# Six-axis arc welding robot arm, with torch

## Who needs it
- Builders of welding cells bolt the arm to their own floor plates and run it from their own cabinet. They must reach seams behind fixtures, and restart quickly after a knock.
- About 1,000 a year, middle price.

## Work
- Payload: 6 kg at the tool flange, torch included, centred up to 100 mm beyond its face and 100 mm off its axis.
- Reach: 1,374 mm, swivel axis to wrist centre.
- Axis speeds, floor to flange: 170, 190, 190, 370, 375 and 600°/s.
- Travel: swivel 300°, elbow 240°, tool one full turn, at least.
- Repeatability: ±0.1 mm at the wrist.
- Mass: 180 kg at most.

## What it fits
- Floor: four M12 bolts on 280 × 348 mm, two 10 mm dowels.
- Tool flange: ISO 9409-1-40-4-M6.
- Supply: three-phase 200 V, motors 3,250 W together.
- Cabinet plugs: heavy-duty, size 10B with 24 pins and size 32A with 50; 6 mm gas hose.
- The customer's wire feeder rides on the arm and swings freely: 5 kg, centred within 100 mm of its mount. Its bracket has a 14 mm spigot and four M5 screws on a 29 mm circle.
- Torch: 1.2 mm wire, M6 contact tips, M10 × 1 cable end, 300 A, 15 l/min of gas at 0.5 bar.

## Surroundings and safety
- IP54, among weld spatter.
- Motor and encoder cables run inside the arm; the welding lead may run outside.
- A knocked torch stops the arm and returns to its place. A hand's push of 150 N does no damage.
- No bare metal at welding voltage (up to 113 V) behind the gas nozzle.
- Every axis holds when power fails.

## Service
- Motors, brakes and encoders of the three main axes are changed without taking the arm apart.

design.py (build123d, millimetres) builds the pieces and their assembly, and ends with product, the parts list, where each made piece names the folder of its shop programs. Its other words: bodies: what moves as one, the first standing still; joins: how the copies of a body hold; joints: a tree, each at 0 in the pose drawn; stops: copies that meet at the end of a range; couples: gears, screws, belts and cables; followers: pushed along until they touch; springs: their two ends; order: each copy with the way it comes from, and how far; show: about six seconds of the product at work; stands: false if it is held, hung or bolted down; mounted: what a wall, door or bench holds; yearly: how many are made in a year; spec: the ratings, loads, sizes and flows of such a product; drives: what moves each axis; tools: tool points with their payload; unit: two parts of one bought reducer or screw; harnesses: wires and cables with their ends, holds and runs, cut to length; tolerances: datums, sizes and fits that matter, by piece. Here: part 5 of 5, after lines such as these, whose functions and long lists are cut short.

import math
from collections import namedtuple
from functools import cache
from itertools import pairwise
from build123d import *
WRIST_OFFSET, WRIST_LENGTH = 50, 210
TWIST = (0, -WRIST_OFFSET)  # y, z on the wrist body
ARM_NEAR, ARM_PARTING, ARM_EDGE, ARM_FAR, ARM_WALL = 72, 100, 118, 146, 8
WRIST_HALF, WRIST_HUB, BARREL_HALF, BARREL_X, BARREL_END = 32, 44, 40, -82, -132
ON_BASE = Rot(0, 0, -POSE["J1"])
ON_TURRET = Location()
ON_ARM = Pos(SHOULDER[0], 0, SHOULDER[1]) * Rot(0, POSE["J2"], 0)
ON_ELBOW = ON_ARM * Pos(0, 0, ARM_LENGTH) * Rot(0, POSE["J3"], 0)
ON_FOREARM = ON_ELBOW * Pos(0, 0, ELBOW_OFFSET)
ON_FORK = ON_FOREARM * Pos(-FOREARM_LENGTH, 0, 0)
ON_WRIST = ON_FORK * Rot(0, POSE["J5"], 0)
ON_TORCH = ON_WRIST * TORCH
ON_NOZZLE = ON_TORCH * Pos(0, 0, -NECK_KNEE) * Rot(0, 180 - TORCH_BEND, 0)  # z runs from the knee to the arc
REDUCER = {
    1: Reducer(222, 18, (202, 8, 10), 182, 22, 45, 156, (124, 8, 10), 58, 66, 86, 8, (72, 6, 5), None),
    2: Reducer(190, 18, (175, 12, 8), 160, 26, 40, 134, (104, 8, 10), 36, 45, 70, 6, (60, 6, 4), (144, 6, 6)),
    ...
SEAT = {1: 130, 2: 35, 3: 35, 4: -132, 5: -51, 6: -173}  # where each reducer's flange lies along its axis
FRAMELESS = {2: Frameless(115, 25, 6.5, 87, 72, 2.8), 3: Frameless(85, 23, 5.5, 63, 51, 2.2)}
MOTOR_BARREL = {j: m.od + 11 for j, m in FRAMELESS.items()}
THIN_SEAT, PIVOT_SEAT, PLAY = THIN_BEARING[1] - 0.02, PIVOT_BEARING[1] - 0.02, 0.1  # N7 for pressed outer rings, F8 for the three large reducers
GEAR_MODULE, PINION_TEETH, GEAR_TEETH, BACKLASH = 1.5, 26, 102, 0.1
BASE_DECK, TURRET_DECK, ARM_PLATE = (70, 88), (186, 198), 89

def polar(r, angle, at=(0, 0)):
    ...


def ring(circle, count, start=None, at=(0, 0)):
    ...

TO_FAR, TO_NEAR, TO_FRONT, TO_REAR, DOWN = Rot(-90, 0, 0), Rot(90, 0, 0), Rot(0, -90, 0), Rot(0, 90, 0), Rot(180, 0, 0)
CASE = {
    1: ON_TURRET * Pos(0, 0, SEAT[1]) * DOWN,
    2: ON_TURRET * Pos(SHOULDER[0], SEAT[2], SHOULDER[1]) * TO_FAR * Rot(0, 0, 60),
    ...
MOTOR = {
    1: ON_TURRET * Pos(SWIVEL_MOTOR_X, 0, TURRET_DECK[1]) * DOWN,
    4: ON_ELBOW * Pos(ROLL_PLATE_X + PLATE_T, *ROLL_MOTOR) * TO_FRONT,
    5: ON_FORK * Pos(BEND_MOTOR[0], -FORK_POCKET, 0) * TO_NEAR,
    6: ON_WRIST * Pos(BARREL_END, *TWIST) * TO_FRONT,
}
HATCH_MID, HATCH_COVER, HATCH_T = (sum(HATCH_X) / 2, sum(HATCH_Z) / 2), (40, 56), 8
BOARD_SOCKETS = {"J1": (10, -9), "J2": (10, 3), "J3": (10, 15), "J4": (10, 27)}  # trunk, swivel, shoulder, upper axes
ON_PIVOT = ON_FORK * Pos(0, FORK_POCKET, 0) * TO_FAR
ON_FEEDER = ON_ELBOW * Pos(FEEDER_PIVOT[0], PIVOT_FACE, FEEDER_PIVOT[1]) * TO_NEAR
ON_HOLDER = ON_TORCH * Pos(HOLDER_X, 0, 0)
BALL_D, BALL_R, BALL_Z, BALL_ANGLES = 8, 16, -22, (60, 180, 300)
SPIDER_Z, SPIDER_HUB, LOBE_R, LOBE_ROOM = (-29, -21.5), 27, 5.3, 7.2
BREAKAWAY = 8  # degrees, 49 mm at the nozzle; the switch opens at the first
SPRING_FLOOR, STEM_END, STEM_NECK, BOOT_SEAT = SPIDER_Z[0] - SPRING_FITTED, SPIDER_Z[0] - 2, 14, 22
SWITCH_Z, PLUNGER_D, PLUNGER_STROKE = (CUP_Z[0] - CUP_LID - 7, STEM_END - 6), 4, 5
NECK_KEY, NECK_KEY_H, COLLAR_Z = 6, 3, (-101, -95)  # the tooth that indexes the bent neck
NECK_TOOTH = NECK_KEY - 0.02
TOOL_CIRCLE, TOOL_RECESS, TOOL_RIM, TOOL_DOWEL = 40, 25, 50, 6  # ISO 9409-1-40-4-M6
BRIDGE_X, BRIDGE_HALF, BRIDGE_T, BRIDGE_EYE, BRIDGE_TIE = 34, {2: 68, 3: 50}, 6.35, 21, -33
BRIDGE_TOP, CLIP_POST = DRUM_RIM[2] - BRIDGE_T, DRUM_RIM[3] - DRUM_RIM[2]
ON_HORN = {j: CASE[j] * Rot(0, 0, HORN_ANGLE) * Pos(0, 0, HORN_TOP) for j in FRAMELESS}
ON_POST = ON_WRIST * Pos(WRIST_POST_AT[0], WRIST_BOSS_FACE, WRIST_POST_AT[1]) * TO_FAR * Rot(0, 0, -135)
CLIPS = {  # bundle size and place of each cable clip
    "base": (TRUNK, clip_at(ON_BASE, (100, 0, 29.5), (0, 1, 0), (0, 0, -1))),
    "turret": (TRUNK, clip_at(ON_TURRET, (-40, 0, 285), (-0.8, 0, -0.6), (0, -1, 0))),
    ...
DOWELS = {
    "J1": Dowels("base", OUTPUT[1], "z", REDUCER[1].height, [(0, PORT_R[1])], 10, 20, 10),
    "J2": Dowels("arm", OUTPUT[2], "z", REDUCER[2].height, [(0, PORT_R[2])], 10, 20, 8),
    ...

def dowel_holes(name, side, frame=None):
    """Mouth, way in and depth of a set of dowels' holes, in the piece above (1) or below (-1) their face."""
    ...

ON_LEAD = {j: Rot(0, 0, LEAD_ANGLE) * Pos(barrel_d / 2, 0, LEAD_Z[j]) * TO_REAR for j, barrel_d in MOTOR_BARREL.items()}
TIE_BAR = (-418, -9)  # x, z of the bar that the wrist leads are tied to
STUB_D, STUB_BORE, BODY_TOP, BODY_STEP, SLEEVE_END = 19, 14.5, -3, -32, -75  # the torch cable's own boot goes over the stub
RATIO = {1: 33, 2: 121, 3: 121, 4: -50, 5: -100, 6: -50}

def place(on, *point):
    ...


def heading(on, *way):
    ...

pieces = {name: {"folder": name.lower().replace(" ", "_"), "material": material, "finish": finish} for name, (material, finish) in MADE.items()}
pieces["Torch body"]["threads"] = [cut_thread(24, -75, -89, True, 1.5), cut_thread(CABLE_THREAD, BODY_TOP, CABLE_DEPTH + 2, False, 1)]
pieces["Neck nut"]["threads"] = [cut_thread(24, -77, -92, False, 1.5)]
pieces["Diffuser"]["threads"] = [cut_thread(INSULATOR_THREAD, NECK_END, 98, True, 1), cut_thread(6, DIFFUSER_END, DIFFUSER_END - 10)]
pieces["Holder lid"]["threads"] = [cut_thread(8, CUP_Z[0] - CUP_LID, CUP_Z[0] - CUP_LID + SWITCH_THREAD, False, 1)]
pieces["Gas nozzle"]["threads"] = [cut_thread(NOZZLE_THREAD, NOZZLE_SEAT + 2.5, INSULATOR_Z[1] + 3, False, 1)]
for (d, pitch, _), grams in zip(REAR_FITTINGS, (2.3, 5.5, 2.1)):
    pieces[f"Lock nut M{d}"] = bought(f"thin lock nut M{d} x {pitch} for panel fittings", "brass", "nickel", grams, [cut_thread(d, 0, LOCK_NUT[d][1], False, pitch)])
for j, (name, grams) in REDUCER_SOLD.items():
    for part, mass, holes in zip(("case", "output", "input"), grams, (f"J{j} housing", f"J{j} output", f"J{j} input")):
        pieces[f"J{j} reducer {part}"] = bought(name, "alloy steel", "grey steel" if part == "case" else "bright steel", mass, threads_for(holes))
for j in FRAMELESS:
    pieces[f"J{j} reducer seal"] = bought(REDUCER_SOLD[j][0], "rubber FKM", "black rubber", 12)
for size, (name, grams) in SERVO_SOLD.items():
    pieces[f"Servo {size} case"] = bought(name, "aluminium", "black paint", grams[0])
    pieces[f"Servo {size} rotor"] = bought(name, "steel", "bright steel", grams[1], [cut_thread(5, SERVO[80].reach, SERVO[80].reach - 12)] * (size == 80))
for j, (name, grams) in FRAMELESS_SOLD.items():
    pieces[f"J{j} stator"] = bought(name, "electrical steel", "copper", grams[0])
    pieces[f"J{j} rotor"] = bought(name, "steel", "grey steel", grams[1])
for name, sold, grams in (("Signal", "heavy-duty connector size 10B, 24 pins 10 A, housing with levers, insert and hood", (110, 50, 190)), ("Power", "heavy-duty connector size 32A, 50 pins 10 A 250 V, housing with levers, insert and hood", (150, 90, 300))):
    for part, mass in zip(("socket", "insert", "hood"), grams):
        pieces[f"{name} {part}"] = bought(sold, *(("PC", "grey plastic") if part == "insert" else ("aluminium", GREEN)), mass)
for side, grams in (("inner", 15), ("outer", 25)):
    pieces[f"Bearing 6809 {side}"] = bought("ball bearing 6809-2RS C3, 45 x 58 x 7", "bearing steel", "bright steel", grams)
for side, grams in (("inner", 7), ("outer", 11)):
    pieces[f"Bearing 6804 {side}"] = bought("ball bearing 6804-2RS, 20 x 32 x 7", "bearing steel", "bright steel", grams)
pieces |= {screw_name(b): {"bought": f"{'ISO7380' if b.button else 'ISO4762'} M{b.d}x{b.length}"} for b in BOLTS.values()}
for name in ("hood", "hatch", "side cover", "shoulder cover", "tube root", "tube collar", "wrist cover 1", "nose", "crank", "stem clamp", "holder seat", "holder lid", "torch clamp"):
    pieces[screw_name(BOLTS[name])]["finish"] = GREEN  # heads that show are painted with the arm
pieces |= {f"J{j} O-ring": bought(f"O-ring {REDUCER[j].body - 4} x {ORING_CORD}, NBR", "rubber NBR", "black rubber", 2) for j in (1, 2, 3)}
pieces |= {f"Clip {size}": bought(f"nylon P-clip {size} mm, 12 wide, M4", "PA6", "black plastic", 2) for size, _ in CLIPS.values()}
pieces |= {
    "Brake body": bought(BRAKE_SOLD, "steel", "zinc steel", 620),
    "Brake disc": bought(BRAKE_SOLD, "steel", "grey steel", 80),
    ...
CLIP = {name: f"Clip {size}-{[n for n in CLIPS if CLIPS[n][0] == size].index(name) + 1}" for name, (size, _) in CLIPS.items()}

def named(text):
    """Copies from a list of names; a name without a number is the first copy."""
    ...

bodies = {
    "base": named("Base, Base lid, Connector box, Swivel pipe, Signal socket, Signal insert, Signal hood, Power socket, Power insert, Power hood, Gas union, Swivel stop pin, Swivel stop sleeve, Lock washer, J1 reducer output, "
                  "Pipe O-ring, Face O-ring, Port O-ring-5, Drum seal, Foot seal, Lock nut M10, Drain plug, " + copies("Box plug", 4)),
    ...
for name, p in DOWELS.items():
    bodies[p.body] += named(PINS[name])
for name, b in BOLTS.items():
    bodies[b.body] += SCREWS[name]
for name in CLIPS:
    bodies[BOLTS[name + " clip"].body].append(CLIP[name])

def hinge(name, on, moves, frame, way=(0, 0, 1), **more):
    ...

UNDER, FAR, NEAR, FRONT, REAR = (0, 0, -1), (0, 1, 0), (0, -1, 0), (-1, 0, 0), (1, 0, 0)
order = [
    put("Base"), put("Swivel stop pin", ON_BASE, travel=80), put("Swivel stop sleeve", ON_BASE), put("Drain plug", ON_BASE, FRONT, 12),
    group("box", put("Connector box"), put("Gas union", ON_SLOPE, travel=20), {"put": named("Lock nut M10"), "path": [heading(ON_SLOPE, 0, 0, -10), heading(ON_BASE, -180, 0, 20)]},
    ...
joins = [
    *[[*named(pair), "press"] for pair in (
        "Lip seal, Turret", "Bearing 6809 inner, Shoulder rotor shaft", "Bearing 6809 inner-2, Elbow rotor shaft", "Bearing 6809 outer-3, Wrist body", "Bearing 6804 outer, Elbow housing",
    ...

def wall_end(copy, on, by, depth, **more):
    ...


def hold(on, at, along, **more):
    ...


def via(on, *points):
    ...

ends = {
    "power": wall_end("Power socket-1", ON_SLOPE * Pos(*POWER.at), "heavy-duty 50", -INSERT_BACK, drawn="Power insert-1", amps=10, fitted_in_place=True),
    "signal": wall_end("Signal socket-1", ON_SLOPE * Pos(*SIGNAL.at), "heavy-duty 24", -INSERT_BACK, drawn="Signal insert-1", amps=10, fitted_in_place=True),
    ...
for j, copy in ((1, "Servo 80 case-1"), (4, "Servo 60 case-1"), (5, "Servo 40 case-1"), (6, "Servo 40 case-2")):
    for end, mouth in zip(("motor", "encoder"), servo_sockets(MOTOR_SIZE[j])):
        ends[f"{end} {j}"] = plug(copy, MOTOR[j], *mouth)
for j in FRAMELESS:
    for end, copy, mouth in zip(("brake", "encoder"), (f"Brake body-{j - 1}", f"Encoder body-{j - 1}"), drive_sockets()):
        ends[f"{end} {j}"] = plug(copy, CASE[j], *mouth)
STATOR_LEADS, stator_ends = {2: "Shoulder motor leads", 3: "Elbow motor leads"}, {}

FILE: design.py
for j, body in ((2, "turret"), (3, "elbow")):
    pair = {"by": "Mini-Fit 2x2", "body": body, "at": place(CASE[j], -6, BRIDGE_TIE - 3, BRIDGE_TOP - 3), "row": heading(CASE[j], *FAR)}
    winding = CASE[j] * ON_LEAD[j] * Pos(0, 0, (FRAMELESS[j].od - MOTOR_BARREL[j]) / 2 - FRAMELESS[j].rim) * DOWN
    ends[f"motor {j}"] = pair | {"out": heading(CASE[j], *REAR), "mates": STATOR_LEADS[j] + ".plug"}
    stator_ends[j] = {"plug": pair | {"out": heading(CASE[j], *FRONT), "mates": f"Arm.motor {j}", "fitted_in_place": True},
                      "winding": wall_end(f"J{j} stator-1", winding, "lead", 0, pins={str(k): place(winding, *at, 0) for k, at in enumerate(ring(2.6, 4), 1)})}

# The wrist's leads part from the arm's under the top cover, so that the roll belt and the forearm come off without drawing the harness.
wrist_ends = {f"{end} {j}": ends.pop(f"{end} {j}") for j in (5, 6) for end in ("motor", "encoder")}
for name, kind, z in (("motors", "Micro-Fit 2x6", 150), ("encoders", "DF11 2x6", 166)):
    pair = {"by": kind, "body": "elbow", "at": place(ON_ELBOW, -22, -24, z), "row": heading(ON_ELBOW, *FAR)}
    ends[name] = pair | {"out": heading(ON_ELBOW, *FRONT), "mates": "Wrist." + name}
    wrist_ends[name] = pair | {"out": heading(ON_ELBOW, *REAR), "mates": "Arm." + name}

MOTOR_WIRE = {1: ("AWG18", 5.7), 2: ("AWG18", 6.5), 3: ("AWG20", 3.8), 4: ("AWG24", 1.5), 5: ("AWG24", 1.1), 6: ("AWG24", 1.1)}


def motor_wires(j, a, a_pin, b, b_pin=0):
    """Three phases, earth and the brake's pair, on the pins after a_pin and b_pin."""
    (size, amps), thin = MOTOR_WIRE[j], "AWG22" if j == 1 else "AWG26"
    cores = [(f"U{j}", size, "red", amps), (f"V{j}", size, "white", amps), (f"W{j}", size, "black", amps), ("PE", size, "green-yellow"), (f"BRAKE{j}", thin, "yellow", 0.6), ("BRAKE0V", thin, "blue", 0.6)]
    to = [f"brake {j}.{k - 4}" if k > 4 and j in FRAMELESS else f"{b}.{b_pin + k}" for k in range(1, 7)]
    return [[net, f"{a}.{a_pin + k + 1}", to[k], f"{gauge} PTFE {colour}", *load] for k, (net, gauge, colour, *load) in enumerate(cores)]


def encoder_cable(j, a, a_pin, b, b_pin=0):
    """Through the arm, the wrist's encoders have a heavier supply pair."""
    supply, d = (" 0.14 mm2", 3.4) if b == "encoders" else ("", 3.2)
    nets = zip(("+5V", "GND", "VBAT", f"A{j}", f"B{j}", "FG"), ("red" + supply, "black" + supply, "orange", "white", "blue", "grey"))
    return {"kind": "6x0.08 screened twisted-pair robot cable", "d": d, "from": a, "to": b, "cores": [[net, str(a_pin + k), str(b_pin + k), colour, 0.1] for k, (net, colour) in enumerate(nets, 1)]}


wires, cables, wrist_wires, wrist_cables = [], [], [], []
for j in MOTOR_WIRE:
    supply, board = ("power", 6 * (j - 1)), ("board J4", 6 * (j - 3)) if j > 2 else (f"board J{j + 1}", 0)
    motor, encoder = (f"motor {j}", 0), (f"encoder {j}", 0)
    if j > 4:
        motor_plug, encoder_plug = ("motors", 6 * (j - 5)), ("encoders", 6 * (j - 5))
        wrist_wires += motor_wires(j, *motor_plug, *motor)
        wrist_cables.append(encoder_cable(j, *encoder_plug, *encoder))
        motor, encoder = motor_plug, encoder_plug
    wires += motor_wires(j, *supply, *motor)
    cables.append(encoder_cable(j, *board, *encoder))
for k in range(3):
    nets = zip(("+5V", "GND", f"A{2 * k + 1}", f"B{2 * k + 1}", f"A{2 * k + 2}", f"B{2 * k + 2}", "FG"), ("red 0.25 mm2", "black 0.25 mm2", "white", "blue", "yellow", "green", "grey"))
    cables.append({"kind": "7x0.14 screened twisted-pair robot cable", "d": 4.2, "from": "signal", "to": "board J1", "cores": [[net, str(7 * k + n), str(7 * k + n), colour, 0.2] for n, (net, colour) in enumerate(nets, 1)]})
wires += [[net, f"power.{37 + k}", f"feeder.{k + 1}", f"AWG{22 if k < 2 else 24} PTFE {colour}", 2 if k < 2 else 0.3] for k, (net, colour) in enumerate((("FEED+", "brown"), ("FEED-", "grey"), ("VALVE+", "violet"), ("VALVE-", "orange")))]
wires += [["PE", "power.41", "base earth.1", "AWG16 PTFE green-yellow"], ["PE", "power.42", "arm earth.1", "AWG18 PTFE green-yellow"]]
wires += [["ARC", "feeder.5", "fuse.1", "AWG24 PTFE 600 V black", 0.01], ["SENSE", "fuse.2", "power.50", "AWG24 PTFE 600 V black", 0.01]]
wires += [["STOP24V", "signal.22", "stop.1", "AWG26 PTFE red", 0.02], ["COLLISION", "signal.23", "stop.2", "AWG26 PTFE white", 0.02]]
cables.append({"kind": "PU hose 6x4", "d": 6, "from": "gas in", "to": "gas out"})

holds = {
    **{name: hold(on, (0, 0, 0), FAR, by=CLIP[name], after=CLIP[name]) for name, (_, on) in CLIPS.items()},
    "tube": hold(ON_FOREARM, (TIE_BAR[0], 0, TIE_BAR[1] + 8), REAR, tie="Forearm tube-1", after="Forearm tube-1"),
    "earth lead": hold(ON_ARM, (70, ARM_NEAR + ARM_WALL + 1, 150), (0, 0, 1), by="tape") | {"on": "Lower arm-1"},
    **{f"motor {j} tie": hold(CASE[j], (BRIDGE_X, BRIDGE_TIE, BRIDGE_TOP - 2.5), REAR, tie=copy) for j, copy in ((2, "Shoulder bridge-1"), (3, "Clip bridge-1"))},
    "base lead": hold(ON_BASE, (95, -50, BASE_DECK[0] + 1), (0.9, 0.4, 0), by="tape") | {"on": "Base-1"},
    "box fan": hold(ON_BASE, (170, 0, 38), REAR),
    "turret fan": hold(ON_TURRET, (-66, -3, 318), (-0.65, -0.15, 0.75)),
    "board fan": hold(ON_TURRET, (HATCH_MID[0], -112, 290), FAR),
    "shoulder fan": hold(CASE[2], (74, 0, -104), UNDER),
    "elbow fan": hold(CASE[3], (60, 0, -112), UNDER),
    "rear fan": hold(ON_ELBOW, (8, -22, 78), (0, 0.7, 0.7)),
    "plug fan": hold(ON_ELBOW, (26, -12, 138), (0, -0.5, 0.85)),
    "fork fan": hold(ON_FORK, (174, 0, -1), REAR),
    "wrist fan": hold(ON_WRIST, (6, 20, 0), (-0.3, -0.93, -0.2)),
}
wrist_holds = {name: holds.pop(name) for name in ("plug fan", "roll", "tube", "fork fan", "bend", "wrist", "wrist fan")}
to_plugs = via(ON_ELBOW, (-25, -28, 90), (-54, -28, 118))
to_board = via(ON_TURRET, (-95, -45, 300), (-100, -50, 240), (-70, -60, 235), (-66, -78, 280))
to_swivel_motor = via(ON_TURRET, (-40, -30, 300), (0, -35, 250), (42, -20, 285), (48, -5, 345), (75, 0, 364))
to_bend_motor = via(ON_FORK, (156, 14, 8), (138, 36, 25), (138, 64, 22))
through_pipe = {j: via(CASE[j], (4, 0, -138), (-3, 0, -100), (0, 0, 40)) + via(on, (-1, -3, -16), (5, 13, 6), (23, 25, 8)) for j, on in ON_HORN.items()}
# The coils make one and a half turns at the middle of the travel. Their points: radius, angle from the inner clip, height.
COIL = {2: [(48, -50, 4), (55, -100, -4), (62, -150, -12), (64, -200, -17), (64, -250, -20), (62, -300, -22), (60, -350, -22), (60, -400, -22)],
        3: [(47, -50, 5), (52, -100, -2), (54, -150, -8), (55, -200, -13), (56, -250, -18), (57, -300, -21), (57, -350, -22), (56, -400, -22), (54, -450, -21)]}
coil = {j: [place(ON_HORN[j], *polar(r, angle), z) for r, angle, z in points] for j, points in COIL.items()}
SWIVEL_COIL = [(68, 17, 25), (86, 62, 18), (112, 105, 16), (119, 150, 16), (117, 195, 16), (108, 240, 16), (90, 285, 22), (66, 330, 36), (60, 380, 44), (66, 430, 42), (68, 480, 36), (50, 525, 38), (18, 565, 60)]
swivel_coil = [place(ON_BASE, *polar(r, angle), z) for r, angle, z in SWIVEL_COIL]  # lies on the base's lid, and spreads the swivel's twist
bend_coil = [place(ON_PIVOT, *polar(28 - k, 60 + 60 * k), 12) for k in range(7)]
runs = [
    *[[end, length, "box fan"] for end, length in (("power", 110), ("signal", 110), ("gas in", 140))],
    ["box fan", 105, *via(ON_BASE, (135, -18, 48)), "base lead", 60, "base earth"],
    ["arm low", 145, *via(ON_ARM, (52, 114, 235), (66, 88, 185)), "earth lead", 130, *via(ON_ARM, (56, 98, 70)), "arm earth"],
    ["box fan", 74, "base"],
    {"via": ["base", 1300, *swivel_coil, *via(ON_BASE, (0, 0, 110), (0, 0, 200)), "turret"], "cover": "braid"},
    ["turret", 43, "turret fan"],
    {"via": ["turret fan", 255, *to_board, "board fan"], "cover": "ties"},  # the hatch turns over with the encoders still plugged
    *[["board fan", length, f"board {ref}"] for ref, length in zip(BOARD_SOCKETS, (65, 62, 62, 65))],
    {"via": ["turret fan", 315, *to_swivel_motor, "motor 1"], "cover": "braid"},
    ["turret fan", 305, *to_swivel_motor, "encoder 1"],
    ["turret fan", 107, "shoulder fan", 66, "shoulder"],
    *[{"via": [joint, 360, *through_pipe[j], joint + " coil"], "cover": "ties"} for j, joint in ((2, "shoulder"), (3, "elbow"))],
    {"via": ["shoulder coil", 660, *coil[2], *via(ON_ARM, (58, 116, 140)), "arm low", 71, "arm high", 655, *via(ON_ARM, (12, 117, 450)), *coil[3][::-1], "elbow coil"], "cover": "braid"},
    ["elbow", 52, "elbow fan", 63, "rear fan"],
    ["shoulder fan", 45, "brake 2"],
    ["shoulder fan", 128, *via(CASE[2], (70, 10, -138), (48, 26, -154), (18, 35, -150)), "encoder 2"],
    ["shoulder fan", 75, "motor 2 tie", 31, "motor 2"],
    ["elbow fan", 65, "motor 3 tie", 31, "motor 3"],
    ["elbow fan", 40, "brake 3"],
    ["elbow", 115, *via(CASE[3], (54, 14, -153), (34, 32, -153)), "encoder 3"],
    *[["rear fan", length, end] for end, length in (("gas out", 66), ("feeder", 85), ("stop", 70), ("fuse", 60), ("motor 4", 115), ("encoder 4", 135))],
    *[["rear fan", length, *to_plugs, end] for end, length in (("motors", 130), ("encoders", 145))],
]
wrist_runs = [
    *[[end, length, "plug fan"] for end, length in (("motors", 50), ("encoders", 58))],
    ["plug fan", 55, "roll", 420, *via(ON_FOREARM, (-80, 0, 0), (-170, 0, 0)), "tube", 29, "fork fan"],
    *[["fork fan", length, *to_bend_motor, end] for end, length in (("motor 5", 126), ("encoder 5", 131))],
    ["fork fan", 118, *via(ON_FORK, (155, 10, 18), (134, 26, 29), (114, 44, 26)), "bend"],
    {"via": ["bend", 285, *via(ON_FORK, (55, 53, -12)), *bend_coil, "wrist", 58, *via(ON_POST, (3, 22, 54)), "wrist fan"], "cover": "braid"},
    *[["wrist fan", length, end] for end, length in (("motor 6", 65), ("encoder 6", 80))],
]
switch_ends = {  # the collision switch's lead goes on with the torch cable, to pins 1 and 2 of the stop socket
    "switch": {"on": "Collision switch-1", "by": "lead", "at": place(ON_HOLDER, 0, 0, SWITCH_Z[0]), "out": heading(ON_HOLDER, *UNDER)},
    "torch cable": {"by": "open", "body": "torch", "at": place(ON_HOLDER, 0, 45, SWITCH_Z[0] - 19), "out": heading(ON_HOLDER, *NEAR)},
}
switch_cores = [[net, pin, pin, colour, 0.02] for net, pin, colour in (("STOP24V", "1", "brown"), ("COLLISION", "2", "blue"))]
harnesses = [
    {"name": "Arm", "after": "@wrist", "ends": ends, "holds": holds, "runs": runs, "wires": wires, "cables": cables},
    {"name": "Wrist", "after": "@wrist", "ends": wrist_ends, "holds": wrist_holds, "runs": wrist_runs, "wires": wrist_wires, "cables": wrist_cables},
    *[{"name": name, "after": "@wrist", "ends": stator_ends[j], "runs": [{"via": ["winding", 115, *via(CASE[j] * ON_LEAD[j], (10, 0, 12)), *via(CASE[j], (-44, -44, -122)), "plug"], "cover": "braid"}], "wires": motor_wires(j, "plug", 0, "winding")[:4]} for j, name in STATOR_LEADS.items()],
    {"name": "Collision switch", "ends": switch_ends, "runs": [["switch", 56, "torch cable"]], "cables": [{"kind": "2x0.14 cable", "d": 3.2, "from": "switch", "to": "torch cable", "cores": switch_cores}]},
]


def dowel_places(name, side, position):
    return [{"at": list(mouth + way * depth / 2), "d": DOWELS[name].d, "size": "H7", "position": position} for mouth, way, depth in dowel_holes(name, side)]


TOOL_FACE, TOOTH_Z = WRIST_LENGTH + SEAT[6], COLLAR_Z[1] + NECK_KEY_H / 2
tolerances = {
    "Wrist body": {"datums": [[THIN_SEAT / 2, WRIST_HALF - 3, 0], [BARREL_END, BARREL_HALF + 2, TWIST[1]]],  # the reducer's seat runs true to the bearing's
                   "features": [{"at": [REDUCER[5].output / 2, 2 - WRIST_HALF, 0], "size": "H7", "position": 0.03}]},
    "Tool flange": {"datums": [[0, TOOL_CIRCLE / 2, TOOL_FACE], [TOOL_RECESS / 2, 0, TOOL_FACE - 3]], "features": dowel_places("J6", 1, 0.02)[:1]},
    "Flange bracket": {"features": dowel_places("crank", 1, 0.02)},
    "Crank": {"features": dowel_places("crank", -1, 0.02)},
    **{name: {"features": [{"at": [side * width / 2, 9, TOOTH_Z], "place": 0.01} for side in (-1, 1)]} for name, width in (("Torch body", NECK_KEY), ("Neck collar", NECK_TOOTH))},
}

product = {
    "name": "Six-axis arc welding robot, 6 kg, 1,374 mm",
    "yearly": 1000,

    "pieces": pieces,
    "bodies": bodies,
    "joins": joins,
    "tolerances": tolerances,
    "joints": [
        hinge("J1", "base", "turret", CASE[1], UNDER),
        hinge("J2", "turret", "arm", CASE[2]),
        hinge("J3", "arm", "elbow", CASE[3]),
        hinge("J4", "elbow", "forearm", CASE[4]),
        hinge("J5", "forearm", "wrist", CASE[5]),
        hinge("J6", "wrist", "flange", CASE[6]),
        *[hinge(f"J{j} input", on, f"J{j} input", CASE[j]) for j, on in zip(CASE, ("turret", "turret", "elbow", "elbow", "forearm", "wrist"))],
        *[hinge(f"J{j} motor", on, f"J{j} motor", MOTOR[j]) for j, on in ((1, "turret"), (4, "elbow"), (5, "forearm"))],
        hinge("feeder pivot", "elbow", "feeder pivot", ON_FEEDER),
        # the seat tips over any ball or pair; this is the pair that a push along the wire tips it over
        hinge("breakaway", "flange", "torch", ON_HOLDER * Pos(BALL_R / 2, 0, BALL_Z), FAR, range=[0, BREAKAWAY]),
        {"name": "plunger", "type": "slide", "on": "torch", "moves": "plunger", "at": place(ON_HOLDER, 0, 0, SWITCH_Z[1]), "axis": heading(ON_HOLDER, *UNDER), "range": [0, PLUNGER_STROKE]},
    ],
    "stops": [{"joint": "breakaway", "at": 0, "between": named("Holder seat, Seat ball-2")}, {"joint": "breakaway", "at": BREAKAWAY, "between": named("Torch holder, Holder stem")}],
    "followers": [{"joint": "plunger", "between": named("Switch plunger, Holder stem"), "toward": -1}],
    "springs": [{"copy": "Holder spring-1", "from": ["torch", place(ON_HOLDER, 0, 0, SPRING_FLOOR)], "to": ["flange", place(ON_HOLDER, 0, 0, SPIDER_Z[0])]}],
    "couples": [
        *[{"follows": f"J{j} input", "drive": f"J{j}", "ratio": ratio, "between": named(f"J{j} reducer input, J{j} reducer output"), "unit": True} for j, ratio in RATIO.items()],
        {"follows": "J1 motor", "drive": "J1 input", "ratio": -GEAR_TEETH / PINION_TEETH, "between": named("Pinion, Centre gear")},
        {"follows": "J4 motor", "drive": "J4 input", "between": named("Roll motor pulley, Roll pulley"), "belt": "Roll belt-1"},
        {"follows": "J5 motor", "drive": "J5 input", "between": named("Bend motor pulley, Bend pulley"), "belt": "Bend belt-1"},
    ],
    "drives": [
        {"joint": joint, "by": named(motor), "rated": rated, "peak": peak, "speed": speed, "brake": True}
        for joint, motor, rated, peak, speed in (
            ("J1", "Servo 80 case, Servo 80 rotor", 330, 980, 170),
            ("J2", "J2 stator, J2 rotor", 410, 1030, 190),
            ("J3", "J3 stator, J3 rotor", 220, 610, 190),
            ("J4", "Servo 60 case, Servo 60 rotor", 34, 98, 370),
            ("J5", "Servo 40 case, Servo 40 rotor", 25, 57, 375),
            ("J6", "Servo 40 case-2, Servo 40 rotor-2", 11, 23, 600),
        )
    ],
    "tools": [{"on": "Tool flange-1", "at": place(ON_WRIST, -WRIST_LENGTH, *TWIST), "payload_kg": 6}],
    "harnesses": harnesses,
    "order": order,
    "show": [
        {"move": {"J1": -85, "J2": -80, "J3": 55, "J4": 25, "J5": 12, "J6": -110}, "seconds": 1.6},
        {"move": {"J1": -85, "J2": -92, "J3": 58, "J4": 30, "J5": 18, "J6": -110}, "seconds": 0.6},
        {"move": {"J1": -45, "J2": -92, "J3": 58, "J4": -30, "J5": 18, "J6": 0}, "seconds": 1.8, "steady": True},
        {"move": {"J1": -40, "J2": -72, "J3": 36, "J4": -40, "J5": -5, "J6": 110}, "seconds": 1},
        {"move": {"J1": 0, "J2": 0, "J3": 0, "J4": 0, "J5": 0, "J6": 0}, "seconds": 1.4},
    ],
    "stands": False,
    "mounted": ["Base-1"],
    "spec": {
        "grams": 163000,
        "volts": 200,
        "watts": 3250,
        "ip": 54,
        "mates": [["Tool flange-1", "PCD 40"]],
        "loads": [{"on": "Gas nozzle-1", "newtons": 150, "way": list(FAR)}],  # a hand's push on the torch
        "flows": [{"of": "shielding gas", "bar": 0.5, "in": place(ON_TORCH, 3, 0, BODY_TOP - 3), "out": place(ON_NOZZLE, 5.5, 0, 141), "bore": 1}],
    },
}
